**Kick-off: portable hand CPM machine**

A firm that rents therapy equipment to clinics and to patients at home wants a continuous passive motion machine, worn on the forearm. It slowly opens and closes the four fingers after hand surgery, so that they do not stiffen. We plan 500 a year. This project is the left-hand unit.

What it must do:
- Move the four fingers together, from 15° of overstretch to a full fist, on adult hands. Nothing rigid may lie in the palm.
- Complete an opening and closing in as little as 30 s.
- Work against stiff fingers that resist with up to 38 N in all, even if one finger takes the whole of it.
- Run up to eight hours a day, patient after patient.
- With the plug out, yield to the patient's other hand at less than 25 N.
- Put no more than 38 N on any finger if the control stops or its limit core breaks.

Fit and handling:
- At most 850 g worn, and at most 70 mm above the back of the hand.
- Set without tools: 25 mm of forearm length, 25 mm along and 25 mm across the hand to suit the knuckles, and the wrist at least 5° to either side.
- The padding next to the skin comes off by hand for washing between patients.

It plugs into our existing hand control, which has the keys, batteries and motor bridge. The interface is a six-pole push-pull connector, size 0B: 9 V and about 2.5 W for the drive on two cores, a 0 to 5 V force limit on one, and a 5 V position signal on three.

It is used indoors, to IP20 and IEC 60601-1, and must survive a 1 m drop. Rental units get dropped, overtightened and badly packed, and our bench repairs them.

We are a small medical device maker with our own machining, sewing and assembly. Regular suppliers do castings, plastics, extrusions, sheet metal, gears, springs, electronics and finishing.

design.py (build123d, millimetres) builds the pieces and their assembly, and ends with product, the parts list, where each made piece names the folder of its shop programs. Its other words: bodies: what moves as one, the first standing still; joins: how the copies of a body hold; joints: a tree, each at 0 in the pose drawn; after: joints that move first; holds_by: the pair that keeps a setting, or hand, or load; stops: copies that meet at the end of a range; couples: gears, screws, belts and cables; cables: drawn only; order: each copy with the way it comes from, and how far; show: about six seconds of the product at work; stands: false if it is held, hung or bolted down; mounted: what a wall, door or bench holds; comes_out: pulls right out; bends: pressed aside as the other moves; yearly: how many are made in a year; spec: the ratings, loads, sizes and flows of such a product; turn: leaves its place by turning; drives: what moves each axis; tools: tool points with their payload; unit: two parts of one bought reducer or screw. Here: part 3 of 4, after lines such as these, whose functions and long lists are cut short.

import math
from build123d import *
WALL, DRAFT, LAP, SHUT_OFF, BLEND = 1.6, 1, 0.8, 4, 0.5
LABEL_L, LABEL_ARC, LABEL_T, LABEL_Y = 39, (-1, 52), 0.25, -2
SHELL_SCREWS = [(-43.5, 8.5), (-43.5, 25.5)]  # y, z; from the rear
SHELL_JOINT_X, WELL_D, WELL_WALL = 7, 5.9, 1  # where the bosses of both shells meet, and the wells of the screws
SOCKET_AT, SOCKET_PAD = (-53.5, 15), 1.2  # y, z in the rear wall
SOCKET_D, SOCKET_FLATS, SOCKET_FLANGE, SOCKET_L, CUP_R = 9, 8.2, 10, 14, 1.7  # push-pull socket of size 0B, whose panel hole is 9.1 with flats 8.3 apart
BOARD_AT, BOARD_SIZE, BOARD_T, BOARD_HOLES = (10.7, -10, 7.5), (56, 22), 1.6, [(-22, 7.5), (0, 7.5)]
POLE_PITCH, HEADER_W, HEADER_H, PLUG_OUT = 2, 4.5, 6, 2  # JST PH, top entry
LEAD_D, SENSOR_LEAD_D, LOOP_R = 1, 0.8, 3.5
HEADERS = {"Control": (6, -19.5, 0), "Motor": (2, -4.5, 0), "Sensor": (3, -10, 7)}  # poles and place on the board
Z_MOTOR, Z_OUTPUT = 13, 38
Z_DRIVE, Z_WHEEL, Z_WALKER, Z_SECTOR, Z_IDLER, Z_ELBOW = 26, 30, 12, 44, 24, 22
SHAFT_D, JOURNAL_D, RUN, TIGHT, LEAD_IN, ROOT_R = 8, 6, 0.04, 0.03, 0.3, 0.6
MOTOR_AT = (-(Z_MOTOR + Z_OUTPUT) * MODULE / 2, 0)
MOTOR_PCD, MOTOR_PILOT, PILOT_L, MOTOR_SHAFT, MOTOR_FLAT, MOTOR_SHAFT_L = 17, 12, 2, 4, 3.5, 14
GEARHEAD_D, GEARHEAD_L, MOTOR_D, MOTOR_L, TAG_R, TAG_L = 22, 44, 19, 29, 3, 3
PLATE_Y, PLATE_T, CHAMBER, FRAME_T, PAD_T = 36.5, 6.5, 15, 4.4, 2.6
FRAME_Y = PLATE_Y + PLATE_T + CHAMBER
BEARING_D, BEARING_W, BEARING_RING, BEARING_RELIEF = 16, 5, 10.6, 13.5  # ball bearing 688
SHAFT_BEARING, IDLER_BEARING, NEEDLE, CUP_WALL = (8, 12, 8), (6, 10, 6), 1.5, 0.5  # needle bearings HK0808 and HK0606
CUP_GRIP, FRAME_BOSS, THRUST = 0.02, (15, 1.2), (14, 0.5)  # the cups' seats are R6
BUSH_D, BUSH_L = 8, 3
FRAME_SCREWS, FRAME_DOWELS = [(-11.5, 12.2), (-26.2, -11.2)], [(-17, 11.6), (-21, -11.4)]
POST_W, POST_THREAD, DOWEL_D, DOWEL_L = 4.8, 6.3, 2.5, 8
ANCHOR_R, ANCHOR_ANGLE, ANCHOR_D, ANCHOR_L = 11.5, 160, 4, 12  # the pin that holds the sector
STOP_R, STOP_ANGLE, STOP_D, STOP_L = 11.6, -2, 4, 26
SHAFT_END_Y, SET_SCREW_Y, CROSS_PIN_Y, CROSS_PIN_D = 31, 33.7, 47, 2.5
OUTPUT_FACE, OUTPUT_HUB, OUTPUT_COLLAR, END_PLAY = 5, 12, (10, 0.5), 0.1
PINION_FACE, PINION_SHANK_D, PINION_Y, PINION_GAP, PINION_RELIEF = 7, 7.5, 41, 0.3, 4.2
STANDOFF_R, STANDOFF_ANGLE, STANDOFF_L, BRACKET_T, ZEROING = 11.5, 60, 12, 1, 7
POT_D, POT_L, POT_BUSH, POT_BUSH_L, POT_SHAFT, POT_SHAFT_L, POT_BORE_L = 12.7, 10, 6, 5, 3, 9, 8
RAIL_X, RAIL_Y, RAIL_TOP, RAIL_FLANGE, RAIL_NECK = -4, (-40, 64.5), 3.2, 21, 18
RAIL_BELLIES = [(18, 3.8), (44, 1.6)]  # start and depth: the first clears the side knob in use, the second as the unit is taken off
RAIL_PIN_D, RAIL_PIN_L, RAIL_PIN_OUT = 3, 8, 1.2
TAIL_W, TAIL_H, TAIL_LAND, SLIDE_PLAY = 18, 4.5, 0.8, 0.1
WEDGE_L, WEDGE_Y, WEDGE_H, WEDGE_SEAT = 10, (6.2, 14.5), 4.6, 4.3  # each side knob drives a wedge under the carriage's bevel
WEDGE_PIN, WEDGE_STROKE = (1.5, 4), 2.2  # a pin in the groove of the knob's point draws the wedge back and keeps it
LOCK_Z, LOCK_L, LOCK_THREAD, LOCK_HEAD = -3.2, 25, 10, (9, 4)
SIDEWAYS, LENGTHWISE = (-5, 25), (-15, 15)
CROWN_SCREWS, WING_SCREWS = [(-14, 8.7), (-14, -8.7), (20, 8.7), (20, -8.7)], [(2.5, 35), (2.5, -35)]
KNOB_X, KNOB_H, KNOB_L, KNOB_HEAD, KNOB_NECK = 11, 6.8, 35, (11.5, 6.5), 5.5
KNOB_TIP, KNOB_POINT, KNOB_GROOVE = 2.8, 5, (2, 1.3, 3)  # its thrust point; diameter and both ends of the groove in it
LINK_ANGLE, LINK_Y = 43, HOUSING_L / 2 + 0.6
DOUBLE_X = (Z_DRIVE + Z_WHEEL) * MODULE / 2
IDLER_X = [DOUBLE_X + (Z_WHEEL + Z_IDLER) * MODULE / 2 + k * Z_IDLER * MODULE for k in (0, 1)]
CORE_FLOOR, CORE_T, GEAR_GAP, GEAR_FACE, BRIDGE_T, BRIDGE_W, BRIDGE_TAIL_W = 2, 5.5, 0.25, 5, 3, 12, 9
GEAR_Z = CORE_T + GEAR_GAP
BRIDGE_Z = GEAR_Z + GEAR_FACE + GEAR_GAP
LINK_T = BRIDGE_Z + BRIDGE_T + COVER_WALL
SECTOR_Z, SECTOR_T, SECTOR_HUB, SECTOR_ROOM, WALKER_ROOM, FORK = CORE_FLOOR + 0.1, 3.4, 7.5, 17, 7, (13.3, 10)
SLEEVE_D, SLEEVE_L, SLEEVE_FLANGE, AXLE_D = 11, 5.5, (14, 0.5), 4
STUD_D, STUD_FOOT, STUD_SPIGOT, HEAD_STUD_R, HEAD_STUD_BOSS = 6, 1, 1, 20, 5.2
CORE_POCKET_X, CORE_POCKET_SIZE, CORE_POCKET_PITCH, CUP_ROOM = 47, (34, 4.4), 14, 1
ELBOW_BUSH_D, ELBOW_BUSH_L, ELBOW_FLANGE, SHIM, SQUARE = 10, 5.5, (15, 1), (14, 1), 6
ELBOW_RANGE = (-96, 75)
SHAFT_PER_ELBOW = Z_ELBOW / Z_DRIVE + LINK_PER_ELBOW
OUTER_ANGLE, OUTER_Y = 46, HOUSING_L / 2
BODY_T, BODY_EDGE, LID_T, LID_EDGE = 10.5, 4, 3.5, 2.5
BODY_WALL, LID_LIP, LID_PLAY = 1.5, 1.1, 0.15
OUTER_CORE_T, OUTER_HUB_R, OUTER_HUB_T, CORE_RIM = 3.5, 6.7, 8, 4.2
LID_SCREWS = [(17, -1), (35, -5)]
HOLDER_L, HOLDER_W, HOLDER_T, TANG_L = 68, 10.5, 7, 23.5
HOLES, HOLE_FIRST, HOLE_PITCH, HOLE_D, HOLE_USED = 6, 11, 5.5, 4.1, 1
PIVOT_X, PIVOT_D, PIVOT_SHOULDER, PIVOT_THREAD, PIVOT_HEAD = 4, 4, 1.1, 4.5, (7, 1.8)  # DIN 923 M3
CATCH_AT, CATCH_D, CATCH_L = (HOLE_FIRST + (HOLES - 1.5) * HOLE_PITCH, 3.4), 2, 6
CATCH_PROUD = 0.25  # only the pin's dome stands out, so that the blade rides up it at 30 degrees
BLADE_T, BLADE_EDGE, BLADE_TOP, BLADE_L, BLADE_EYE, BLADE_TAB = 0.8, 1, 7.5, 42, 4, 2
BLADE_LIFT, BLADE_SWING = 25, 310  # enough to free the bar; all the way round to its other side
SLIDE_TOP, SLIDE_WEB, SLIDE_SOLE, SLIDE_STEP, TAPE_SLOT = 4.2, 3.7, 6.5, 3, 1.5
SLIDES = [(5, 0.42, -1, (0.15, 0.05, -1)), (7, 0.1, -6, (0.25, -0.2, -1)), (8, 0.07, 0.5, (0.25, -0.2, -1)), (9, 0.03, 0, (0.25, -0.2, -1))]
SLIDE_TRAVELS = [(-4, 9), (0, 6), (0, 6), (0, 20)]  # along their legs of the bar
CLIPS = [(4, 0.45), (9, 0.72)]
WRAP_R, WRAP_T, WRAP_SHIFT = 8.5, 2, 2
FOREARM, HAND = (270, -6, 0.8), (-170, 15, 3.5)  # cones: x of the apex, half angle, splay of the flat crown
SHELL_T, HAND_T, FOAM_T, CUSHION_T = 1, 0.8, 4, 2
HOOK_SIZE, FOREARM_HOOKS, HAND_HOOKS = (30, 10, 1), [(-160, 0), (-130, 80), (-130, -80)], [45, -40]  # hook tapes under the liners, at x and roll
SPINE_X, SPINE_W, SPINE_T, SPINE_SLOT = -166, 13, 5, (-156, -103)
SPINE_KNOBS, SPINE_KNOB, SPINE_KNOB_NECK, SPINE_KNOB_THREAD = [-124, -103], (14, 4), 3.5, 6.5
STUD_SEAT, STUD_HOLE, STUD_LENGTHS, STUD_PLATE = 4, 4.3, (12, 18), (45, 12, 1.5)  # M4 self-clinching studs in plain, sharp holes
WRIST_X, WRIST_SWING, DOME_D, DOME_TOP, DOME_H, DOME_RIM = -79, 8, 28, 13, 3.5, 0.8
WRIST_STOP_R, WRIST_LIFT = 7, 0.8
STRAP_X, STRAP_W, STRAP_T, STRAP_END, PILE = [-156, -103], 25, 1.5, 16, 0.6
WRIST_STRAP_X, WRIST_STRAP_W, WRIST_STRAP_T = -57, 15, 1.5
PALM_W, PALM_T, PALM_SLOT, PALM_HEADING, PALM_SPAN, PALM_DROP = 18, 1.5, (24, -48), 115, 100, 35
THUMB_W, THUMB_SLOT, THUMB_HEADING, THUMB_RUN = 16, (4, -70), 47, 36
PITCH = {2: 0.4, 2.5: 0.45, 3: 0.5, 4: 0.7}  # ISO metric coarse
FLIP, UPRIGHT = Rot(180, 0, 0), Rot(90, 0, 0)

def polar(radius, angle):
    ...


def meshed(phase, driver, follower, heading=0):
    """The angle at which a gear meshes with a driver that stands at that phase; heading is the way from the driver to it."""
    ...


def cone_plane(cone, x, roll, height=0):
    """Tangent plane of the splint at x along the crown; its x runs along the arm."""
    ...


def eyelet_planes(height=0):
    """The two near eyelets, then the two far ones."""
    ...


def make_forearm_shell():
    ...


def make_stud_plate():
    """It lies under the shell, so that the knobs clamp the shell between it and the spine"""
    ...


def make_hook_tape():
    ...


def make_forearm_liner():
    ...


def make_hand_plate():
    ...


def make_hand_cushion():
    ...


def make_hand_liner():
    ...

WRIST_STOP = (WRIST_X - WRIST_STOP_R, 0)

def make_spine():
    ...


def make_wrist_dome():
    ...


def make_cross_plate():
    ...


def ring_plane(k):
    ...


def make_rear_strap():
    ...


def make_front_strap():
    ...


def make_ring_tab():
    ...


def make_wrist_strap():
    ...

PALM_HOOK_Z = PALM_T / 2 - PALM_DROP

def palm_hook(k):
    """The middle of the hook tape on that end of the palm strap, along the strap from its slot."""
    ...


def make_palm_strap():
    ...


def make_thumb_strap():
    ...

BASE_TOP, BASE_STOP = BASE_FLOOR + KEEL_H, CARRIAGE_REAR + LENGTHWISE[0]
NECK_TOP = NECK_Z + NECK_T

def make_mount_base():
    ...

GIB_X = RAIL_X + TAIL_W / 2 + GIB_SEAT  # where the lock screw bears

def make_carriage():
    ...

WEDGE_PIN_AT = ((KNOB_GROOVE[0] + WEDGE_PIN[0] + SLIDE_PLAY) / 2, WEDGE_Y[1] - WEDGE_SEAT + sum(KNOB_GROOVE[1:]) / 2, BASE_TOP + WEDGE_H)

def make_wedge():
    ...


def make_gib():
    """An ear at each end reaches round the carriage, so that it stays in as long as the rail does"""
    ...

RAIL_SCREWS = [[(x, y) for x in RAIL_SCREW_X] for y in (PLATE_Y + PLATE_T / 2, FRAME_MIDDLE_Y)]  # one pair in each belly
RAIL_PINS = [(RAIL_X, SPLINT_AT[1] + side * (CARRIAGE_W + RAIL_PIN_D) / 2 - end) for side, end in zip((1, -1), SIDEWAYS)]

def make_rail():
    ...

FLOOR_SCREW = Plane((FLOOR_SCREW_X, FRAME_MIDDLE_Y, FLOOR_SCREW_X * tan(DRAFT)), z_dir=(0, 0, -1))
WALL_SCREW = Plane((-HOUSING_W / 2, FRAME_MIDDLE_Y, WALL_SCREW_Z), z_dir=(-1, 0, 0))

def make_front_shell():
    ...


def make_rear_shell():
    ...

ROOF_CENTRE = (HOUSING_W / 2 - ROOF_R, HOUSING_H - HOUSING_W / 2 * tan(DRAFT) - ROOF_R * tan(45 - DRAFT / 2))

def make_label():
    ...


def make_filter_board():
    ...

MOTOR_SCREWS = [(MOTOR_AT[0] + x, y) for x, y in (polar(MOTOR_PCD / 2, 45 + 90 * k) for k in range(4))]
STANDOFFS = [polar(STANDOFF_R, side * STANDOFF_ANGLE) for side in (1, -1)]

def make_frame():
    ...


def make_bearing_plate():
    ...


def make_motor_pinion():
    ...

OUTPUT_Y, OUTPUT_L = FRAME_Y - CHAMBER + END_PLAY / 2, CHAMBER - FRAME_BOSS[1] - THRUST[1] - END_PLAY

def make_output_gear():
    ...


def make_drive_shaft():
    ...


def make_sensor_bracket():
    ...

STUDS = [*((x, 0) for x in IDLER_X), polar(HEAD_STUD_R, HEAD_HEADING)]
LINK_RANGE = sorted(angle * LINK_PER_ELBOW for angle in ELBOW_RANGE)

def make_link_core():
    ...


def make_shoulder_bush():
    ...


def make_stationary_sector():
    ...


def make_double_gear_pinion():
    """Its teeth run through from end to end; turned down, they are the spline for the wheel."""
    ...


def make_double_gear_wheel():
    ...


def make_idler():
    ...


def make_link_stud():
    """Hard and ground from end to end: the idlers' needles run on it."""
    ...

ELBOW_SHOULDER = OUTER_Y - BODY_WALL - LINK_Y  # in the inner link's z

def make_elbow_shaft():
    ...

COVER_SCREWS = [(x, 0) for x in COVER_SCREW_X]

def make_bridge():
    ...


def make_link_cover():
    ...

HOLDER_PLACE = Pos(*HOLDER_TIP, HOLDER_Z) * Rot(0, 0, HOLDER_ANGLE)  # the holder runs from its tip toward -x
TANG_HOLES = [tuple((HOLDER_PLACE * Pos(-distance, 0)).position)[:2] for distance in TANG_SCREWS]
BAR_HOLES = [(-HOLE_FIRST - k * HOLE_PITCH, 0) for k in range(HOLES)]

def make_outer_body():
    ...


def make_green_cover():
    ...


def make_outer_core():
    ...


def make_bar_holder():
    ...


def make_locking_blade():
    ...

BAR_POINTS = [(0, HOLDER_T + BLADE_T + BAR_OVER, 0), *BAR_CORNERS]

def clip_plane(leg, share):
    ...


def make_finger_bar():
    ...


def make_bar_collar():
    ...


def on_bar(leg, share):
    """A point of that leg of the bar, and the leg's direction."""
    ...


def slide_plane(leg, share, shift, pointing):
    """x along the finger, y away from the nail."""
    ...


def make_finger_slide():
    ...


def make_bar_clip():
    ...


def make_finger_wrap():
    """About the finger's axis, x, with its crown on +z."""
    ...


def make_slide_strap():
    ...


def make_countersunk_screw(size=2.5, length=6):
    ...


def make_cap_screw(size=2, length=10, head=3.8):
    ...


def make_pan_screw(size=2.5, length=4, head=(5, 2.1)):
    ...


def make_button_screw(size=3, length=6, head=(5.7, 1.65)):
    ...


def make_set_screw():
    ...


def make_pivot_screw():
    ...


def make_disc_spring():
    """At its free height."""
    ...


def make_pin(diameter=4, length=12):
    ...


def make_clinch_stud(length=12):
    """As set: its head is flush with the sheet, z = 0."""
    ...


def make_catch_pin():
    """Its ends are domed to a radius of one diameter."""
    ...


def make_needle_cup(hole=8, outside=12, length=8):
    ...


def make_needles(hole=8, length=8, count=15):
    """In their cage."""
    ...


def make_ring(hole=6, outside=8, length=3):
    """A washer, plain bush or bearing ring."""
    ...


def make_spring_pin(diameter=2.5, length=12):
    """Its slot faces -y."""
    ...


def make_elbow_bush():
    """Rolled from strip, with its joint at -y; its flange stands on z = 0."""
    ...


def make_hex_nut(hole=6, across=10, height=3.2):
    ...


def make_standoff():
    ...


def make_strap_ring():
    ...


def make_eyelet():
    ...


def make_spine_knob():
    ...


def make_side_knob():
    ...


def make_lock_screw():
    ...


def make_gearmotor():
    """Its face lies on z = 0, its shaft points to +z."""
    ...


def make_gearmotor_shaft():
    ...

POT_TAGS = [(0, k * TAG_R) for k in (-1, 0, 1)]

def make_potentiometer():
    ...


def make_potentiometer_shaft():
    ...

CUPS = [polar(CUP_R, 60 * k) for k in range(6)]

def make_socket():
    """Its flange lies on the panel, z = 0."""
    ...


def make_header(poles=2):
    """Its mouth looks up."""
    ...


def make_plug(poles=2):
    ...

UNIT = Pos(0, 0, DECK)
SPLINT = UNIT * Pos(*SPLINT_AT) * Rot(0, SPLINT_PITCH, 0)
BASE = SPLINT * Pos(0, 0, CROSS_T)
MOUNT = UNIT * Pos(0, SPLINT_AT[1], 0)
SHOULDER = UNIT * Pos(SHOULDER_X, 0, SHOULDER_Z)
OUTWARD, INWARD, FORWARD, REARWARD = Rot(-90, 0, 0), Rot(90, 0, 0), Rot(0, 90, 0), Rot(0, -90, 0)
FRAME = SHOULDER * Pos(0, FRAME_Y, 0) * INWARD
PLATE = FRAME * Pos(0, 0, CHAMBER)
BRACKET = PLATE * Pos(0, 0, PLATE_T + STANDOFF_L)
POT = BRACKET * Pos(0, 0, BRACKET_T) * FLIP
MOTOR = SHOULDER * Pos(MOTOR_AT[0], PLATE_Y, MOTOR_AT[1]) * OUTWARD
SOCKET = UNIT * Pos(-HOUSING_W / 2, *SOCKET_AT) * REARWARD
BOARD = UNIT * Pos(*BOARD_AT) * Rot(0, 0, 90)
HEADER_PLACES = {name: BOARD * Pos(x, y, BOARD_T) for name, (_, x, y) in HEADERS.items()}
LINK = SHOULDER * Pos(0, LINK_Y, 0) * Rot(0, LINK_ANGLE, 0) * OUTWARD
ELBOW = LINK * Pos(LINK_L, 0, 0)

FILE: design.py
OUTER = Pos(ELBOW.position.X, OUTER_Y, ELBOW.position.Z) * Rot(0, OUTER_ANGLE, 0) * INWARD
HOLDER = OUTER * HOLDER_PLACE
BAR = Pos((HOLDER * Pos(*BAR_HOLES[HOLE_USED], HOLDER_T)).position)
SLIDE_PLACES = [BAR * slide_plane(*slide).location for slide in SLIDES]
CLIP_PLACES = [BAR * clip_plane(*at).location for at in CLIPS]
PALM = SPLINT * Pos(*PALM_SLOT) * Rot(0, 0, PALM_HEADING)
HOOK_PLACES = [*(SPLINT * cone_plane(FOREARM, x, roll, -SHELL_T - 0.15).location * FLIP if roll else SPLINT * Pos(x, 0, -SHELL_T) * FLIP for x, roll in FOREARM_HOOKS),
               *(SPLINT * Pos(x, 0, -HAND_T - CUSHION_T) * FLIP for x in HAND_HOOKS), *(PALM * Pos(k * PALM_SPAN + palm_hook(k), 0, PALM_HOOK_Z) for k in (0, 1))]
NEEDLE_PLACES = [FRAME * Pos(0, 0, -FRAME_T - PAD_T), *(LINK * Pos(x, 0, GEAR_Z - CUP_ROOM) for x in IDLER_X)]

# The gears are timed from the elbow's square and from the sector. Each is hobbed from its square, spline, pin hole or fork, and marked.
WALKER_PHASE = meshed(0, Z_SECTOR, Z_WALKER)
ELBOW_PHASE = OUTER_ANGLE - LINK_ANGLE
IDLER_PHASES = [meshed(meshed(ELBOW_PHASE, Z_ELBOW, Z_IDLER, 180), Z_IDLER, Z_IDLER, 180), meshed(ELBOW_PHASE, Z_ELBOW, Z_IDLER, 180)]
WHEEL_PHASE = meshed(IDLER_PHASES[0], Z_IDLER, Z_WHEEL, 180) % (360 / Z_WHEEL)
DRIVE_PHASE = meshed(WHEEL_PHASE, Z_WHEEL, Z_DRIVE, 180)
SHAFT_PHASE = (LINK_ANGLE + DRIVE_PHASE + 180 / Z_DRIVE) % (360 / Z_DRIVE) - 180 / Z_DRIVE  # with the cross pin within half a tooth of level
PINION_PHASE = meshed(SHAFT_PHASE, Z_OUTPUT, Z_MOTOR, 180)


def on_shaft(y):
    return SHOULDER * Pos(0, y, 0) * OUTWARD * Rot(0, 0, SHAFT_PHASE)


def spot(place, *point):
    return list((place * Pos(*point)).position)


def way(place, *direction):
    return list((place * Pos(*direction)).position - place.position)


if __name__ == "__main__":
    slide, wrap, tape, clip, tab, strap_ring, eyelet = make_finger_slide(), make_finger_wrap(), make_slide_strap(), make_bar_clip(), make_ring_tab(), make_strap_ring(), make_eyelet()
    spine_knob, side_knob, wedge, standoff, idler, link_stud = make_spine_knob(), make_side_knob(), make_wedge(), make_standoff(), make_idler(), make_link_stud()
    short_sunk, middle_sunk, long_sunk, tang_screw = make_countersunk_screw(2.5, 6), make_countersunk_screw(2.5, 8), make_countersunk_screw(2.5, 10), make_countersunk_screw(3, 8)
    motor_screw, frame_screw, short_pan, long_pan = make_cap_screw(2, 10, 3.8), make_cap_screw(2.5, 12, 4.5), make_pan_screw(2.5, 4), make_pan_screw(2.5, 6)
    shell_screw, lid_screw, base_screw = make_pan_screw(2.9, 9.5, (5.5, 2.4)), make_pan_screw(2.2, 9.5, (4.2, 1.8)), make_button_screw(2.5, 6, (4.7, 1.4))
    idler_cup, idler_needles = make_needle_cup(*IDLER_BEARING), make_needles(IDLER_BEARING[0], IDLER_BEARING[2], 11)
    journal_bush, hook_tape, wedge_pin = make_ring(JOURNAL_D, BUSH_D, BUSH_L), make_hook_tape(), make_spring_pin(*WEDGE_PIN)
    spine_stud, dowel, rail_pin = make_clinch_stud(STUD_LENGTHS[0]), make_pin(DOWEL_D, DOWEL_L), make_pin(RAIL_PIN_D, RAIL_PIN_L)
    under_shell, neck_top = SPLINT * Pos(0, 0, -SHELL_T - STUD_PLATE[2]), BASE * Pos(WRIST_X, 0, NECK_TOP)
    assembly = Compound(children=[
        SPLINT * make_forearm_shell(),  # Forearm shell-1
        SPLINT * make_forearm_liner(),  # Forearm liner-1
        SPLINT * make_rear_strap(),  # Rear strap-1
        SPLINT * make_front_strap(),  # Front strap-1
        *[SPLINT * plane.location * Rot(0, 0, -90) * UPRIGHT * tab for plane in eyelet_planes()[:2]],  # Ring tab
        *[SPLINT * ring_plane(k).location * strap_ring for k in (0, 1)],  # Strap ring
        *[SPLINT * plane.location * eyelet for plane in eyelet_planes(STRAP_T)],  # Eyelet
        under_shell * make_stud_plate(),  # Stud plate-1
        *[under_shell * Pos(x, 0, 0) * spine_stud for x in SPINE_KNOBS],  # Spine stud
        SPLINT * make_spine(),  # Spine-1
        SPLINT * Pos(WRIST_X, 0, 0) * make_clinch_stud(STUD_LENGTHS[1]),  # Wrist stud-1
        SPLINT * Pos(*WRIST_STOP) * dowel,  # Wrist pin-1
        neck_top * make_wrist_dome(),  # Wrist dome-1
        *[place * spine_knob for place in (*(SPLINT * Pos(x, 0, SPINE_T) for x in SPINE_KNOBS), neck_top * Pos(0, 0, DOME_H))],  # Spine knob
        SPLINT * make_hand_plate(),  # Hand plate-1

        SPLINT * make_hand_cushion(),  # Hand cushion-1
        SPLINT * make_hand_liner(),  # Hand liner-1
        SPLINT * make_cross_plate(),  # Cross plate-1
        *[place * hook_tape for place in HOOK_PLACES],  # Hook tape
        SPLINT * Pos(WRIST_STRAP_X, 0, 0) * Rot(0, 0, 90) * UPRIGHT * make_wrist_strap(),  # Wrist strap-1
        PALM * UPRIGHT * make_palm_strap(),  # Palm strap-1
        SPLINT * Pos(*THUMB_SLOT) * Rot(0, 0, THUMB_HEADING) * UPRIGHT * make_thumb_strap(),  # Thumb strap-1
        BASE * make_mount_base(),  # Mount base-1
        *[SPLINT * Pos(*at, z) * FLIP * base_screw for screws, z in ((CROWN_SCREWS, -HAND_T), (WING_SCREWS, 0)) for at in screws],  # Base screw
        *[BASE * Pos(KNOB_X, side * (WEDGE_Y[1] - WEDGE_SEAT + KNOB_L), KNOB_H) * Rot(-90 * side, 0, 0) * side_knob for side in (1, -1)],  # Side knob
        *[BASE * Pos(KNOB_X, 0, 0) * Rot(0, 0, turn) * wedge for turn in (0, 180)],  # Wedge
        *[BASE * Pos(KNOB_X, 0, 0) * Rot(0, 0, turn) * Pos(*WEDGE_PIN_AT) * Rot(0, 0, 90) * wedge_pin for turn in (0, 180)],  # Wedge pin
        MOUNT * make_carriage(),  # Carriage-1
        MOUNT * Pos(RAIL_X + TAIL_W / 2, 0, -TAIL_H) * make_gib(),  # Gib-1
        MOUNT * Pos(GIB_X + LOCK_L, 0, LOCK_Z) * FORWARD * make_lock_screw(),  # Lock screw-1
        UNIT * make_rail(),  # Rail-1
        *[UNIT * Pos(*at, -TAIL_H - RAIL_PIN_OUT) * rail_pin for at in RAIL_PINS],  # Rail pin
        *[UNIT * Pos(*at, -RAIL_BELLIES[0][1]) * FLIP * long_sunk for at in RAIL_SCREWS[0]],  # Rail screw
        *[UNIT * Pos(*at, -RAIL_BELLIES[1][1]) * FLIP * middle_sunk for at in RAIL_SCREWS[1]],  # Rail end screw
        FRAME * make_frame(),  # Frame-1
        PLATE * make_bearing_plate(),  # Bearing plate-1
        *[PLATE * Pos(*at, -DOWEL_L / 2) * dowel for at in FRAME_DOWELS],  # Frame dowel
        *[PLATE * Pos(*at, PLATE_T) * frame_screw for at in FRAME_SCREWS],  # Frame screw
        PLATE * make_ring(BEARING_RING + 0.1, BEARING_D, BEARING_W),  # Bearing outer ring-1
        PLATE * make_ring(SHAFT_D, BEARING_RING, BEARING_W),  # Bearing inner ring-1
        NEEDLE_PLACES[0] * make_needle_cup(*SHAFT_BEARING),  # Shaft bearing cup-1
        NEEDLE_PLACES[0] * make_needles(SHAFT_BEARING[0], SHAFT_BEARING[2], 15),  # Shaft bearing needles-1
        on_shaft(OUTPUT_Y + OUTPUT_L) * make_ring(SHAFT_D + 0.1, *THRUST),  # Thrust washer-1
        *[place * journal_bush for place in (FRAME * Pos(*MOTOR_AT, -BUSH_L), LINK * Pos(0, 0, BRIDGE_Z), ELBOW * Pos(0, 0, BRIDGE_Z))],  # Journal bush
        FRAME * Pos(*polar(ANCHOR_R, ANCHOR_ANGLE), -1) * FLIP * make_pin(ANCHOR_D, ANCHOR_L),  # Sector pin-1
        FRAME * Pos(*polar(STOP_R, STOP_ANGLE), -FRAME_T) * make_pin(STOP_D, STOP_L),  # Stop pin-1
        MOTOR * make_gearmotor(),  # Gearmotor-1
        MOTOR * Rot(0, 0, PINION_PHASE) * make_gearmotor_shaft(),  # Gearmotor shaft-1
        *[PLATE * Pos(*at) * FLIP * motor_screw for at in MOTOR_SCREWS],  # Motor screw
        MOTOR * Pos(0, 0, PINION_Y - PLATE_Y) * Rot(0, 0, PINION_PHASE) * make_motor_pinion(),  # Motor pinion-1
        on_shaft(OUTPUT_Y) * make_output_gear(),  # Output gear-1
        on_shaft(SHAFT_END_Y) * make_drive_shaft(),  # Drive shaft-1
        on_shaft(CROSS_PIN_Y) * FORWARD * Pos(0, 0, OUTPUT_HUB / 2) * make_spring_pin(CROSS_PIN_D, OUTPUT_HUB),  # Cross pin-1
        on_shaft(SET_SCREW_Y) * FORWARD * Pos(0, 0, POT_SHAFT / 2 + 3) * make_set_screw(),  # Set screw-1
        *[PLATE * Pos(*at, PLATE_T) * standoff for at in STANDOFFS],  # Standoff
        BRACKET * make_sensor_bracket(),  # Sensor bracket-1
        *[BRACKET * Pos(*at, BRACKET_T) * short_pan for at in STANDOFFS],  # Bracket screw
        POT * make_potentiometer(),  # Potentiometer-1
        POT * make_potentiometer_shaft(),  # Potentiometer shaft-1
        POT * Pos(0, 0, BRACKET_T) * make_hex_nut(POT_BUSH, 8, 2),  # Potentiometer nut-1
        UNIT * make_front_shell(),  # Front shell-1
        UNIT * make_rear_shell(),  # Rear shell-1
        *[UNIT * Pos(SHELL_JOINT_X - WALL, *at) * REARWARD * shell_screw for at in SHELL_SCREWS],  # Shell screw
        *[UNIT * plane.location * long_pan for plane in (FLOOR_SCREW, WALL_SCREW)],  # Floor screw
        UNIT * Pos(ROOF_CENTRE[0], LABEL_Y, ROOF_CENTRE[1]) * UPRIGHT * make_label(),  # Label-1
        SOCKET * make_socket(),  # Socket-1
        SOCKET * Pos(0, 0, -WALL - SOCKET_PAD) * FLIP * make_ring(SOCKET_D, SOCKET_D + 2, 2),  # Socket nut-1
        BOARD * make_filter_board(),  # Filter board-1
        *[BOARD * Pos(*at, BOARD_T) * long_pan for at in BOARD_HOLES],  # Board screw
        HEADER_PLACES["Control"] * make_header(6),  # Control header-1
        HEADER_PLACES["Motor"] * make_header(2),  # Motor header-1
        HEADER_PLACES["Sensor"] * make_header(3),  # Sensor header-1
        HEADER_PLACES["Control"] * make_plug(6),  # Control plug-1
        HEADER_PLACES["Motor"] * make_plug(2),  # Motor plug-1
        HEADER_PLACES["Sensor"] * make_plug(3),  # Sensor plug-1
        LINK * make_link_core(),  # Link core-1
        LINK * make_shoulder_bush(),  # Shoulder bush-1
        ELBOW * Rot(0, 0, 90) * FLIP * make_elbow_bush(),  # Elbow bush-1
        LINK * Pos(DOUBLE_X, 0, 0) * make_pin(AXLE_D, BRIDGE_Z + BRIDGE_T),  # Gear axle-1
        *[LINK * Pos(*at, STUD_FOOT) * link_stud for at in STUDS],  # Link stud
        LINK * Pos(0, 0, SECTOR_Z) * make_stationary_sector(),  # Stationary sector-1
        LINK * Pos(DOUBLE_X, 0, SECTOR_Z) * Rot(0, 0, WALKER_PHASE) * make_double_gear_pinion(),  # Double gear pinion-1
        LINK * Pos(DOUBLE_X, 0, GEAR_Z) * Rot(0, 0, WHEEL_PHASE) * make_double_gear_wheel(),  # Double gear wheel-1
        *[LINK * Pos(x, 0, GEAR_Z) * Rot(0, 0, phase) * idler for x, phase in zip(IDLER_X, IDLER_PHASES)],  # Idler
        *[place * idler_cup for place in NEEDLE_PLACES[1:]],  # Idler bearing cup
        *[place * idler_needles for place in NEEDLE_PLACES[1:]],  # Idler bearing needles
        ELBOW * Rot(0, 0, ELBOW_PHASE) * make_elbow_shaft(),  # Elbow shaft-1
        LINK * Pos(0, 0, BRIDGE_Z) * make_bridge(),  # Bridge-1
        *[LINK * Pos(*at, BRIDGE_Z + BRIDGE_T) * short_sunk for at in STUDS],  # Bridge screw
        LINK * make_link_cover(),  # Link cover-1
        *[LINK * Pos(*at, LINK_T) * short_pan for at in COVER_SCREWS],  # Cover screw
        ELBOW * Pos(0, 0, ELBOW_SHOULDER) * make_ring(SHAFT_D + 0.1, *SHIM),  # Elbow shim-1
        OUTER * make_outer_body(),  # Outer body-1
        OUTER * Pos(0, 0, BODY_WALL) * make_outer_core(),  # Outer core-1
        OUTER * Pos(0, 0, BODY_WALL + OUTER_HUB_T) * make_ring(3.2, 9, 0.8),  # Elbow washer-1
        OUTER * Pos(0, 0, BODY_WALL + OUTER_HUB_T + 0.8) * make_button_screw(),  # Elbow screw-1
        OUTER * Pos(0, 0, BODY_T) * make_green_cover(),  # Green cover-1
        *[OUTER * Pos(*at) * FLIP * lid_screw for at in LID_SCREWS],  # Lid screw
        HOLDER * make_bar_holder(),  # Bar holder-1
        *[OUTER * Pos(*at, BODY_WALL) * FLIP * tang_screw for at in TANG_HOLES],  # Tang screw
        HOLDER * Pos(-CATCH_AT[0], CATCH_AT[1], -CATCH_PROUD) * make_catch_pin(),  # Catch pin-1
        HOLDER * Pos(0, 0, -BLADE_T) * make_locking_blade(),  # Locking blade-1
        HOLDER * Pos(-PIVOT_X, 0, -BLADE_T) * FLIP * make_disc_spring(),  # Blade spring-1
        HOLDER * Pos(-PIVOT_X, 0, 0) * FLIP * make_pivot_screw(),  # Pivot screw-1
        BAR * make_finger_bar(),  # Finger bar-1
        BAR * INWARD * make_bar_collar(),  # Bar collar-1
        *[place * clip for place in CLIP_PLACES],  # Bar clip
        *[place * slide for place in SLIDE_PLACES],  # Finger slide
        *[place * Pos(WRAP_SHIFT, -SLIDE_SOLE - WRAP_R, 0) * OUTWARD * wrap for place in SLIDE_PLACES],  # Finger wrap
        *[place * Pos(0, -SLIDE_SOLE - WRAP_R, 0) * FORWARD * tape for place in SLIDE_PLACES],  # Slide strap
    ])


# ======== Product

ALUMINIUM, SHEET, GEAR_STEEL, ACETAL = "aluminium 6061-T6", "aluminium 5052-H32", "case-hardening steel 16MnCr5", "acetal (POM)"
HARD_ALLOY, BRONZE, BRASS = "aluminium 7075-T6", "phosphor bronze", "brass C360"
CREAM, GREY, BLACK, BLACK_CLOTH, GREY_CLOTH = "#ece9d8 plastic", "#a4a2a6 paint", "#1c1c1e anodised", "#1e1e20 plastic", "#77787c plastic"
MADE = {
    "Forearm shell": (SHEET, GREY), "Forearm liner": ("foam", BLACK_CLOTH), "Rear strap": ("fabric", BLACK_CLOTH), "Front strap": ("fabric", BLACK_CLOTH),
    "Ring tab": ("fabric", BLACK_CLOTH), "Spine": (HARD_ALLOY, BLACK), "Wrist dome": (ACETAL, "black plastic"), "Stud plate": (SHEET, "aluminium"),
    "Hand plate": (SHEET, GREY), "Hand cushion": ("foam", "#a4a2a6 plastic"), "Hand liner": ("foam", BLACK_CLOTH), "Cross plate": (SHEET, "#f2f2ee paint"),
    "Wrist strap": ("fabric", BLACK_CLOTH), "Palm strap": ("fabric", GREY_CLOTH), "Thumb strap": ("fabric", GREY_CLOTH),
    "Mount base": (HARD_ALLOY, BLACK), "Carriage": (ALUMINIUM, BLACK), "Rail": (ALUMINIUM, BLACK), "Frame": (ALUMINIUM, "aluminium"), "Bearing plate": (ALUMINIUM, "aluminium"),
    "Motor pinion": (GEAR_STEEL, "steel"), "Output gear": (GEAR_STEEL, "steel"), "Drive shaft": (GEAR_STEEL, "steel"), "Sensor bracket": (SHEET, "aluminium"),
    "Front shell": ("ABS", CREAM), "Rear shell": ("ABS", CREAM), "Label": ("PET", "#7cc4a4 plastic"), "Filter board": ("FR4", "green plastic"),
    "Link core": (ALUMINIUM, "chrome"), "Link stud": (GEAR_STEEL, "steel"), "Stationary sector": (GEAR_STEEL, "steel"), "Double gear pinion": (GEAR_STEEL, "steel"),
    "Double gear wheel": (GEAR_STEEL, "steel"), "Idler": (GEAR_STEEL, "steel"), "Elbow shaft": (GEAR_STEEL, "steel"), "Bridge": (ALUMINIUM, "aluminium"), "Link cover": ("ABS", CREAM),
    "Outer body": ("ABS", CREAM), "Outer core": (ALUMINIUM, "aluminium"), "Green cover": ("ABS", "#1f9a70 plastic"), "Bar holder": (HARD_ALLOY, "#c4c6c8 anodised"),
    "Locking blade": ("stainless spring steel 301", "stainless steel"), "Finger bar": ("stainless steel 420", "stainless steel"), "Bar collar": (ALUMINIUM, "#c23a48 anodised"),
    "Bar clip": ("HDPE", "#e0282e plastic"), "Finger slide": (ACETAL, "white plastic"), "Finger wrap": ("foam", "#0f4a96 plastic"), "Slide strap": ("fabric", "#e4e8f2 plastic"),
    "Shoulder bush": (BRONZE, "bronze"), "Wedge": (BRASS, "blackened brass"), "Gib": (BRASS, "brass"), "Hook tape": ("fabric", BLACK_CLOTH),
}
STANDARD = {
    "Spine stud": "STUD M4x12", "Wrist stud": "STUD M4x18", "Base screw": "ISO7380 M2.5x6", "Bridge screw": "ISO10642 M2.5x6", "Rail screw": "ISO10642 M2.5x10",
    "Rail end screw": "ISO10642 M2.5x8", "Tang screw": "ISO10642 M3x8", "Frame screw": "ISO4762 M2.5x12", "Motor screw": "ISO4762 M2x10", "Bracket screw": "ISO7045 M2.5x4", "Cover screw": "ISO7045 M2.5x4",
    "Floor screw": "ISO7045 M2.5x6", "Board screw": "ISO7045 M2.5x6", "Elbow screw": "ISO7380 M3x6", "Set screw": "ISO4026 M2.5x3", "Shell screw": "TAPPING 2.9x9.5",
    "Lid screw": "TAPPING 2.2x9.5", "Bearing outer ring": "BEARING 688", "Bearing inner ring": "BEARING 688",
}
PINS = {"Rail pin": (RAIL_PIN_D, RAIL_PIN_L), "Frame dowel": (DOWEL_D, DOWEL_L), "Wrist pin": (DOWEL_D, DOWEL_L), "Sector pin": (ANCHOR_D, ANCHOR_L), "Stop pin": (STOP_D, STOP_L),
        "Gear axle": (AXLE_D, BRIDGE_Z + BRIDGE_T)}
NEEDLE_BEARINGS = {"Shaft bearing": ("HK0808, 8 x 12 x 8, 2.75 kN static", 1.49, 1.22), "Idler bearing": ("HK0606, 6 x 10 x 6, 1.6 kN static", 0.9, 0.65)}  # grams of cup and needles
GEARMOTOR = "planetary gear motor 22 mm, coreless DC 9 V 2.5 W, 1014:1, 5 rpm, 2 N m"
POTENTIOMETER = "precision potentiometer 10 kOhm, conductive plastic, 12.7 mm, M6 bush"


def thread(male, size, pitch, start, end, at=(0, 0)):
    return {"male": male, "d": size, "pitch": pitch, "from": [*at, start], "to": [*at, end]}


def bought(name, material, finish, grams, *threads):
    return {"bought": name, "material": material, "finish": finish, "grams": grams, **({"threads": list(threads)} if threads else {})}


pieces = {name: {"folder": name.lower().replace(" ", "_"), "material": material, "finish": finish} for name, (material, finish) in MADE.items()}
pieces |= {name: {"bought": size} for name, size in STANDARD.items()}
pieces |= {
    "Strap ring": bought("rectangular ring for 25 mm webbing", ACETAL, "black plastic", 0.8),
    "Eyelet": bought("eyelet 8 mm, rim 14, brass", "brass", "nickel", 0.8) | {"set": True},
    "Spine knob": bought("knurled nut M4, 14 mm, nylon with a brass thread", "PA6", "black plastic", 1.5, thread(False, 4, 0.7, 0, SPINE_KNOB_THREAD)),
    "Side knob": bought("knurled screw M4 x 35 with a grooved thrust point, nylon head on a steel stud", "steel", "black plastic", 3.8, thread(True, 4, 0.7, 0, KNOB_POINT + PITCH[4] - KNOB_L)),
    "Lock screw": bought("knurled screw M4 x 25", "stainless steel", "chrome", 3.6, thread(True, 4, 0.7, 0, -LOCK_L)),
    "Gearmotor": bought(GEARMOTOR, "steel", "steel", 125, *(thread(False, 2, 0.4, 0, -4.5, polar(MOTOR_PCD / 2, 45 + 90 * k)) for k in range(4))),
    "Gearmotor shaft": bought(GEARMOTOR, "steel", "steel", 2),
    "Potentiometer": bought(POTENTIOMETER, "brass", "blue plastic", 5, thread(True, POT_BUSH, 0.75, 0, POT_BUSH_L)),
    "Potentiometer shaft": bought(POTENTIOMETER, "stainless steel", "stainless steel", 0.8),
    "Potentiometer nut": bought("panel nut M6 x 0.75, 8 across flats", "brass", "nickel", 0.5, thread(False, POT_BUSH, 0.75, 0, 2)),
    "Standoff": bought("hexagon standoff M2.5 x 12, male and female", "brass", "nickel", 1.2, thread(True, 2.5, 0.45, 0, -5), thread(False, 2.5, 0.45, STANDOFF_L, STANDOFF_L - 6)),
    "Cross pin": bought("slotted spring pin ISO 8752 2.5 x 12, heavy duty, 4.38 kN", "spring steel", "blackened steel", 0.3),
    "Socket": bought("push-pull panel socket, size 0B, 6 poles, 2 A, keyed, M9", "brass", "chrome", 4, thread(True, SOCKET_D, 0.6, 0, -8)),
    "Socket nut": bought("slotted round nut M9 x 0.6", "brass", "nickel", 0.5, thread(False, SOCKET_D, 0.6, 0, 2)),
    "Journal bush": bought("plain bush 6 x 8 x 3, bronze and PTFE lined", "bronze", "bronze", 0.5),
    "Wedge pin": bought("slotted spring pin ISO 8752 1.5 x 4, heavy duty, 1.58 kN", "spring steel", "blackened steel", 0.03),
    "Thrust washer": bought("shim ring 8 x 14 x 0.5, steel, DIN 988", "steel", "steel", 0.4),
    "Catch pin": bought("parallel pin DIN 7, 2 m6 x 6, with domed ends", "stainless steel", "stainless steel", 0.14),
    "Elbow bush": bought("flanged composite bush 8 x 10 x 5.5, flange 15", "bronze", "bronze", 1.9),
    "Elbow shim": bought("shim ring 8 x 14 x 1, steel, DIN 988", "steel", "steel", 0.8),
    "Elbow washer": bought("wide washer DIN 9021 M3", "steel", "zinc steel", 0.3),
    "Pivot screw": bought("slotted shoulder screw DIN 923 M3 x 1", "stainless steel", "stainless steel", 0.8, thread(True, 3, 0.5, 0, -PIVOT_THREAD)),
    "Blade spring": bought("disc spring DIN 2093 C, 8 x 4.2 x 0.2, 39 N", "stainless spring steel 301", "stainless steel", 0.06),
}
for name, (diameter, length) in PINS.items():
    pieces[name] = bought(f"hardened dowel pin {diameter:g} m6 x {length:g}, stainless steel, ISO 8734", "stainless steel 420", "stainless steel", round(0.006 * diameter**2 * length, 2))
for name, (size, cup_grams, needle_grams) in NEEDLE_BEARINGS.items():
    pieces[f"{name} cup"] = bought(f"drawn cup needle bearing {size}", "case-hardened sheet steel", "steel", cup_grams)
    pieces[f"{name} needles"] = bought(f"drawn cup needle bearing {size}", "bearing steel 100Cr6 needles in a steel cage", "steel", needle_grams)
for name, (poles, _, _) in HEADERS.items():
    pieces[f"{name} header"] = bought(f"board connector JST PH, {poles} poles, top entry, 2 A", "PA6", "white plastic", 0.1 * poles)
    pieces[f"{name} plug"] = bought(f"plug JST PH, {poles} poles, keyed, 2 A", "PA6", "white plastic", 0.1 * poles)
for name in ("Locking blade", "Blade spring", "Bar clip", "Label"):
    pieces[name]["flexible"] = True


def copies(*names):
    """'Idler' is Idler-1; ('Idler', 2) is both."""
    return [f"{name}-{k + 1}" for name, count in (n if isinstance(n, tuple) else (n, 1) for n in names) for k in range(count)]


def joined(how, first, second):
    return [[a, b, how] for a in first for b in second]


def paired(how, first, second):
    return [[a, b, how] for a, b in zip(first, second)]


def put(names, direction=None, travel=25, **more):
    return {"put": names, **({"from": list(direction), "travel": travel} if direction else {}), **more}


def group(name, *steps):
    return {"group": name, "steps": list(steps)}


def hinge(name, on, moves, place, **more):
    return {"name": name, "type": "hinge", "on": on, "moves": moves, "at": spot(place, 0, 0, 0), "axis": [0, 1, 0], **more}


def gears(follows, drive, ratio, follower, driver):
    return {"follows": follows, "drive": drive, "ratio": ratio, "between": [follower, driver]}


def lead(colour, *stations, d=LEAD_D):
    return {"d": d, "finish": f"{colour} plastic", "through": [["unit", point, list(direction)] for point, direction in stations]}


def pole(name, k):
    """Where a lead leaves that pole of a plug."""
    return spot(HEADER_PLACES[name], (k - (HEADERS[name][0] - 1) / 2) * POLE_PITCH, 0, HEADER_H + PLUG_OUT)


def motor_lead(k, colour):
    (x, y, z), tag, r = pole("Motor", k), spot(MOTOR, 0.75, (1 - 2 * k) * TAG_R, -GEARHEAD_L - MOTOR_L - 2), LOOP_R
    lane, top = x - r, z + r + 1.5 * k
    return lead(colour, ([x, y, z], UPWARD), ([lane, y - 1.5 * r, top], THUMB_SIDE), ([lane, tag[1] + r, tag[2]], THUMB_SIDE), ([lane - r, *tag[1:]], BACK), (tag, BACK))


def control_lead(k, colour):
    (x, y, z), cup, r = pole("Control", k), spot(SOCKET, *CUPS[(3, 2, 4, 1, 5, 0)[k]], -SOCKET_L - TAG_R), LOOP_R
    lane, top = x + 2 * r, z + r + 1.1 * k
    loop = [([x + r, y, top], FRONT), ([lane, y - r, top], THUMB_SIDE), ([lane + 0.5 * k - 1, cup[1] + r, cup[2]], THUMB_SIDE), ([x + r - 1, *cup[1:]], BACK)]
    return lead(colour, ([x, y, z], UPWARD), *loop, (cup, BACK))


def sensor_lead(k, colour):
    (x, y, z), tag, r = pole("Sensor", k), spot(POT, *POT_TAGS[k], -POT_L - TAG_L), LOOP_R
    loop = [([x, y + r, z + r + 2 - k], ARM_SIDE), ([tag[0] + 2 * r, tag[1] - 4 * r, tag[2]], ARM_SIDE)]
    return lead(colour, ([x, y, z], UPWARD), *loop, (tag, ARM_SIDE), d=SENSOR_LEAD_D)


UPWARD, DOWNWARD, ARM_SIDE, THUMB_SIDE, FRONT, BACK = (0, 0, 1), (0, 0, -1), (0, 1, 0), (0, -1, 0), (1, 0, 0), (-1, 0, 0)
CROWN, UNDER, ALONG = way(SPLINT, 0, 0, 1), way(SPLINT, 0, 0, -1), way(SPLINT, 1, 0, 0)
EYELET_WAYS = [way(SPLINT * plane.location, 0, 0, 1) for plane in eyelet_planes()]
DRIVE_RANGE = [angle * SHAFT_PER_ELBOW for angle in ELBOW_RANGE]
HOOK_TAPES, BASE_SCREWS = copies(("Hook tape", len(HOOK_PLACES))), copies(("Base screw", len(CROWN_SCREWS + WING_SCREWS)))
FOREARM_TAPES, HAND_TAPES, PALM_TAPES = HOOK_TAPES[:3], HOOK_TAPES[3:5], HOOK_TAPES[5:]
KNOB_OPEN = 450  # degrees, which free the wrist's teeth
FINGERS = ["little", "ring", "middle", "index"]

product = {
    "name": "Portable hand CPM machine (continuous passive motion, worn on the forearm)",
    "yearly": 500,
    "pieces": pieces,
    "bodies": {
        "forearm": copies("Forearm shell"),
        "spine": copies("Spine", "Wrist stud", "Wrist pin"),
        "wrist knob": ["Spine knob-3"],
        "hand": [*HAND_TAPES, *PALM_TAPES, *BASE_SCREWS, *copies("Wrist dome", "Hand plate", "Hand cushion", "Hand liner", "Cross plate", "Wrist strap", "Palm strap", "Thumb strap",
                                                                 "Mount base", ("Side knob", 2), ("Wedge", 2), ("Wedge pin", 2))],
        "carriage": copies("Carriage", "Gib", "Lock screw"),
        "unit": copies("Rail", ("Rail pin", 2), ("Rail screw", 2), ("Rail end screw", 2), "Frame", "Bearing plate", ("Frame dowel", 2), ("Frame screw", 2), "Bearing outer ring", "Shaft bearing cup", "Journal bush",
                       "Sector pin", "Stop pin", "Gearmotor", ("Motor screw", 4), ("Standoff", 2), "Sensor bracket", ("Bracket screw", 2), "Potentiometer", "Potentiometer nut",
                       "Front shell", "Rear shell", ("Shell screw", 2), ("Floor screw", 2), "Label", "Socket", "Socket nut", "Filter board", ("Board screw", 2), "Stationary sector",
                       *(f"{name} {part}" for name in HEADERS for part in ("header", "plug"))),
        "motor shaft": copies("Gearmotor shaft", "Motor pinion"),
        "drive shaft": copies("Drive shaft", "Output gear", "Cross pin", "Set screw", "Potentiometer shaft", "Bearing inner ring", "Shaft bearing needles", "Thrust washer"),
        "inner link": ["Journal bush-2", "Journal bush-3", *copies("Link core", "Shoulder bush", "Elbow bush", "Gear axle", ("Link stud", 3), ("Idler bearing needles", 2), "Bridge",
                                                                   ("Bridge screw", 3), "Link cover", ("Cover screw", 2))],
        "double gear": copies("Double gear pinion", "Double gear wheel"),
        "first idler": ["Idler-1", "Idler bearing cup-1"],
        "second idler": ["Idler-2", "Idler bearing cup-2"],
        "outer link": copies("Elbow shaft", "Elbow shim", "Outer body", "Outer core", "Elbow washer", "Elbow screw", "Green cover", ("Lid screw", 2),
                             "Bar holder", ("Tang screw", 2), "Catch pin", "Blade spring", "Pivot screw"),
        "blade": copies("Locking blade"),
        "bar": copies("Finger bar", "Bar collar", ("Bar clip", 2)),
        **{f"{finger} slide": [f"{part}-{k + 1}" for part in ("Finger slide", "Finger wrap", "Slide strap")] for k, finger in enumerate(FINGERS)},
    },
    "joins": [
        *joined("press", copies(("Spine stud", 2)), copies("Stud plate")),
        ["Stud plate-1", "Forearm shell-1", "glue"],
        *joined("stake", copies(("Eyelet", 4)), copies("Forearm shell")),
        *paired("tie", copies(("Ring tab", 2)), copies(("Strap ring", 2))),  # doubled round the ring and closed by the eyelet
        *paired("tie", copies("Rear strap", "Front strap"), copies(("Strap ring", 2))),  # hooks and loops share one face of these straps, which close on themselves
        *joined("glue", FOREARM_TAPES, copies("Forearm shell")),
        *joined("glue", ["Hand plate-1", *HAND_TAPES], copies("Hand cushion")),
        # The tapes' hooks only catch in the liners' loops; the liners peel off for washing, the hand's with its wrist strap
        *joined("linked", copies("Forearm liner"), FOREARM_TAPES),
        *joined("linked", copies("Hand liner"), HAND_TAPES),
        *joined("press", copies("Wrist stud", "Wrist pin"), copies("Spine")),
        *joined("tie", copies("Palm strap", "Thumb strap"), copies("Cross plate")),  # the palm strap's eyes are closed by its hook tapes, the thumb strap's by a bar tack
        *joined("sew", PALM_TAPES, copies("Palm strap")),
        *paired("sew", copies("Wrist strap", "Thumb strap"), copies("Hand liner", "Palm strap")),
        *paired("press", copies(("Wedge pin", 2)), copies(("Wedge", 2))),
        *joined("press", copies(("Rail pin", 2)), copies("Rail")),
        *joined("press", copies(("Frame dowel", 2), "Shaft bearing cup", "Journal bush", "Sector pin", "Stop pin"), copies("Frame")),
        ["Bearing outer ring-1", "Bearing plate-1", "press"],
        ["Bearing inner ring-1", "Drive shaft-1", "press"],  # a push fit, with the output gear between it and the thrust washer
        ["Motor pinion-1", "Gearmotor shaft-1", "glue"],
        *joined("press", copies("Cross pin"), copies("Drive shaft", "Output gear")),
        ["Label-1", "Front shell-1", "glue"],
        *([f"{name} header-1", "Filter board-1", "solder"] for name in HEADERS),
        *([f"{name} plug-1", f"{name} header-1", "press"] for name in HEADERS),  # held by their friction locks, and pulled out by hand
        *joined("press", copies("Shoulder bush", "Elbow bush", "Gear axle", ("Link stud", 3)), copies("Link core")),
        *joined("press", ["Journal bush-2", "Journal bush-3"], copies("Bridge")),
        ["Double gear wheel-1", "Double gear pinion-1", "glue"],  # the spline carries the torque
        *paired("press", copies(("Idler bearing cup", 2)), copies(("Idler", 2))),
        ["Elbow shaft-1", "Outer core-1", "press"],
        ["Catch pin-1", "Bar holder-1", "glue"],
        ["Bar collar-1", "Finger bar-1", "glue"],
        *joined("clamp", copies(("Bar clip", 2)), copies("Finger bar")),
        *paired("tie", copies(("Slide strap", 4)), copies(("Finger slide", 4))),
        *paired("tie", copies(("Slide strap", 4)), copies(("Finger wrap", 4))),
    ],

    "joints": [
        {"name": "splint length", "type": "slide", "on": "forearm", "moves": "spine", "at": spot(BASE, SPINE_KNOBS[0], 0, 0), "axis": ALONG, "range": [0, SPINE_KNOBS[0] - SPINE_SLOT[0]],
         "holds_by": ["Spine knob-1", "Spine-1"]},
        hinge("wrist knob", "spine", "wrist knob", SPLINT * Pos(WRIST_X, 0, SPINE_T), axis=CROWN, type="screw", pitch=PITCH[4], range=[0, KNOB_OPEN]),
        hinge("wrist", "spine", "hand", SPLINT * Pos(WRIST_X, 0, SPINE_T), axis=CROWN, type="turn-slide", range={"slide": [0, WRIST_LIFT], "turn": [-WRIST_SWING, WRIST_SWING]},
              after={"wrist knob": KNOB_OPEN, "wrist.slide": WRIST_LIFT}, holds_by=["Mount base-1", "Spine-1"]),
        {"name": "lengthwise", "type": "slide", "on": "hand", "moves": "carriage", "at": spot(BASE, 0, 0, BASE_TOP), "axis": ALONG, "range": list(LENGTHWISE),
         "holds_by": ["Wedge-1", "Carriage-1"]},  # slid sideways to its inner end, and with both wedges drawn back to their hooks, the motor unit comes off forward
        {"name": "sideways", "type": "slide", "on": "carriage", "moves": "unit", "at": spot(MOUNT, RAIL_X, 0, -TAIL_H / 2), "axis": [0, 1, 0], "range": list(SIDEWAYS),
         "holds_by": ["Gib-1", "Rail-1"]},
        hinge("drive", "unit", "drive shaft", on_shaft(FRAME_Y), range=DRIVE_RANGE),
        hinge("motor", "unit", "motor shaft", MOTOR),
        hinge("shoulder", "unit", "inner link", LINK, range=LINK_RANGE),
        hinge("double gear", "inner link", "double gear", LINK * Pos(DOUBLE_X, 0, GEAR_Z)),
        hinge("first idler", "inner link", "first idler", LINK * Pos(IDLER_X[0], 0, GEAR_Z)),
        hinge("second idler", "inner link", "second idler", LINK * Pos(IDLER_X[1], 0, GEAR_Z)),
        hinge("elbow", "inner link", "outer link", ELBOW, range=list(ELBOW_RANGE)),
        hinge("blade", "outer link", "blade", HOLDER * Pos(-PIVOT_X, 0, 0), range=[0, BLADE_SWING], holds_by=["Locking blade-1", "Catch pin-1"]),
        # The bar goes into any of the six holes; only the way out of the one in use is a joint
        {"name": "bar", "type": "slide", "on": "outer link", "moves": "bar", "at": spot(BAR, 0, 0, 0), "axis": [0, -1, 0], "range": [0, BAR_POINTS[0][1]],
         "comes_out": True, "after": {"blade": BLADE_LIFT}, "holds_by": ["Locking blade-1", "Finger bar-1"]},
        # The fingers move the slides, which also shift 8 mm either way in their slots and follow the bar's bends from clip to clip
        *(hinge(f"{finger} finger", "bar", f"{finger} slide", BAR * Pos(on_bar(*slide[:2])[0]), axis=list(on_bar(*slide[:2])[1]), type="turn-slide", range=list(travel), slack=True, holds_by="load")
          for finger, slide, travel in zip(FINGERS, SLIDES, SLIDE_TRAVELS)),
    ],
    "stops": [
        {"joint": "splint length", "at": 0, "between": ["Spine-1", "Spine stud-2"]},
        {"joint": "splint length", "at": SPINE_KNOBS[0] - SPINE_SLOT[0], "between": ["Spine-1", "Spine stud-1"]},
        *({"joint": "lengthwise", "at": end, "between": ["Carriage-1", stop]} for end, stop in zip(LENGTHWISE, ("Mount base-1", "Wedge-1"))),
        *({"joint": "sideways", "at": end, "between": [pin, "Carriage-1"]} for end, pin in zip(SIDEWAYS, copies(("Rail pin", 2)))),
    ],
    # The drive shaft turns the double gear. Its pinion walks round the stationary sector and swings the inner link; its wheel folds the outer link through both idlers.
    "couples": [
        gears("motor", "drive", -Z_OUTPUT / Z_MOTOR, "Motor pinion-1", "Output gear-1"),
        gears("double gear", "drive", -Z_ELBOW / Z_WHEEL / SHAFT_PER_ELBOW, "Double gear wheel-1", "Drive shaft-1"),
        gears("shoulder", "double gear", Z_WALKER / Z_SECTOR, "Stationary sector-1", "Double gear pinion-1"),
        gears("first idler", "double gear", -Z_WHEEL / Z_IDLER, "Idler-1", "Double gear wheel-1"),
        gears("second idler", "first idler", -1, "Idler-2", "Idler-1"),
        gears("elbow", "second idler", -Z_IDLER / Z_ELBOW, "Elbow shaft-1", "Idler-2"),
    ],
    "bends": [["Locking blade-1", "Catch pin-1"]],
    # Rated is the gearhead's 2 N m through the spur stage, at 0.3 A; peak is the highest current that the board's limiters pass, 0.32 A.
    "drives": [{"joint": "drive", "by": ["Gearmotor-1", "Gearmotor shaft-1"], "rated": 5.5, "peak": 5.8, "speed": 9, "brake": False}],
    "tools": [{"on": "Finger bar-1", "at": spot(BAR, *on_bar(7, 0.5)[0]), "payload_kg": 3.9}],  # no mass is carried: this is the 38 N with which stiff fingers resist
    # Electrics. The hand control (two 9 V cells or its adaptor, H-bridge, current sensing, stop key, watchdog) plugs into the rear socket and is left out.
    # Motor rail: up to 9 V from that bridge, 0.3 A at full load, on poles 1 and 2, through the board's limiters to the gearmotor, with a TVS and a capacitor. The 0.5 A fuse only guards the leads.
    # The control reverses at the force that is set, 5 to 38 N. It reckons the current for the shortest lever, the little finger's, from the shaft's angle and the bar's hole,
    # which it asks for at each start, taking the innermost until told. That lever is 54 mm at the least in the hole drawn (38 N is 0.14 A) and 27 mm in the innermost.
    # Limit: on pole 3 the control sets the limiters a fifth above that current, from 0.32 A at 0 V down to 0.07 A at 5 V. If the watchdog lets go or the core breaks, they fall to 0.07 A.
    # Sensor rail: 5 V, 1 mA, on poles 4 and 6 to the ends of the potentiometer and the limiters' gates; the wiper returns on pole 5 through the board's filter and pull-down to an analogue input.
    # There is no brake, and the gears' friction holds only 10 to 18 N: in the pauses the control holds the shaft's angle with the motor. The limiters conduct both ways,
    # so the motor brakes fingers that pull ahead, and when the stop key cuts the rail and shorts the leads. Unplugged, the arm yields to the hand.
    # No lead crosses a joint. With the front shell off, all plugs are in reach from above and the drive can be run.
    "cables": [
        *(control_lead(k, colour) for k, colour in enumerate(("red", "black", "white", "orange", "yellow", "blue"))),
        *(motor_lead(k, colour) for k, colour in enumerate(("red", "black"))),
        *(sensor_lead(k, colour) for k, colour in enumerate(("orange", "yellow", "blue"))),
    ],
    "order": [
        put(copies("Forearm shell")),
        group("studs", put(copies("Stud plate")), put(copies(("Spine stud", 2)), UNDER)), put(["@studs"], UNDER, 15),
        *(step for k in (0, 1) for step in (
            group(f"tab {k + 1}", put([f"Strap ring-{k + 1}"]), put([f"Ring tab-{k + 1}"], in_place="threaded")),
            put([f"@tab {k + 1}"], EYELET_WAYS[k]),
            put(copies(("Rear strap", "Front strap")[k]), in_place="threaded"))),
        *(put([f"Eyelet-{k + 1}"], normal, 10) for k, normal in enumerate(EYELET_WAYS)),
        *(put([tape], way(place, 0, 0, 1), 5) for tape, place in zip(FOREARM_TAPES, HOOK_PLACES)),
        put(copies("Forearm liner"), way(SPLINT, -1, 0, -0.1), 130),  # it is bent and laid onto its tapes rather than slid in
        group("spine", put(copies("Spine")), put(copies("Wrist stud"), UNDER), put(copies("Wrist pin"), CROWN)), put(["@spine"], CROWN),
        group("hand",
              put(copies("Frame")), put(copies("Shaft bearing cup", "Shaft bearing needles"), THUMB_SIDE), put(copies("Journal bush", ("Frame dowel", 2)), THUMB_SIDE),
              put(copies("Sector pin"), ARM_SIDE),
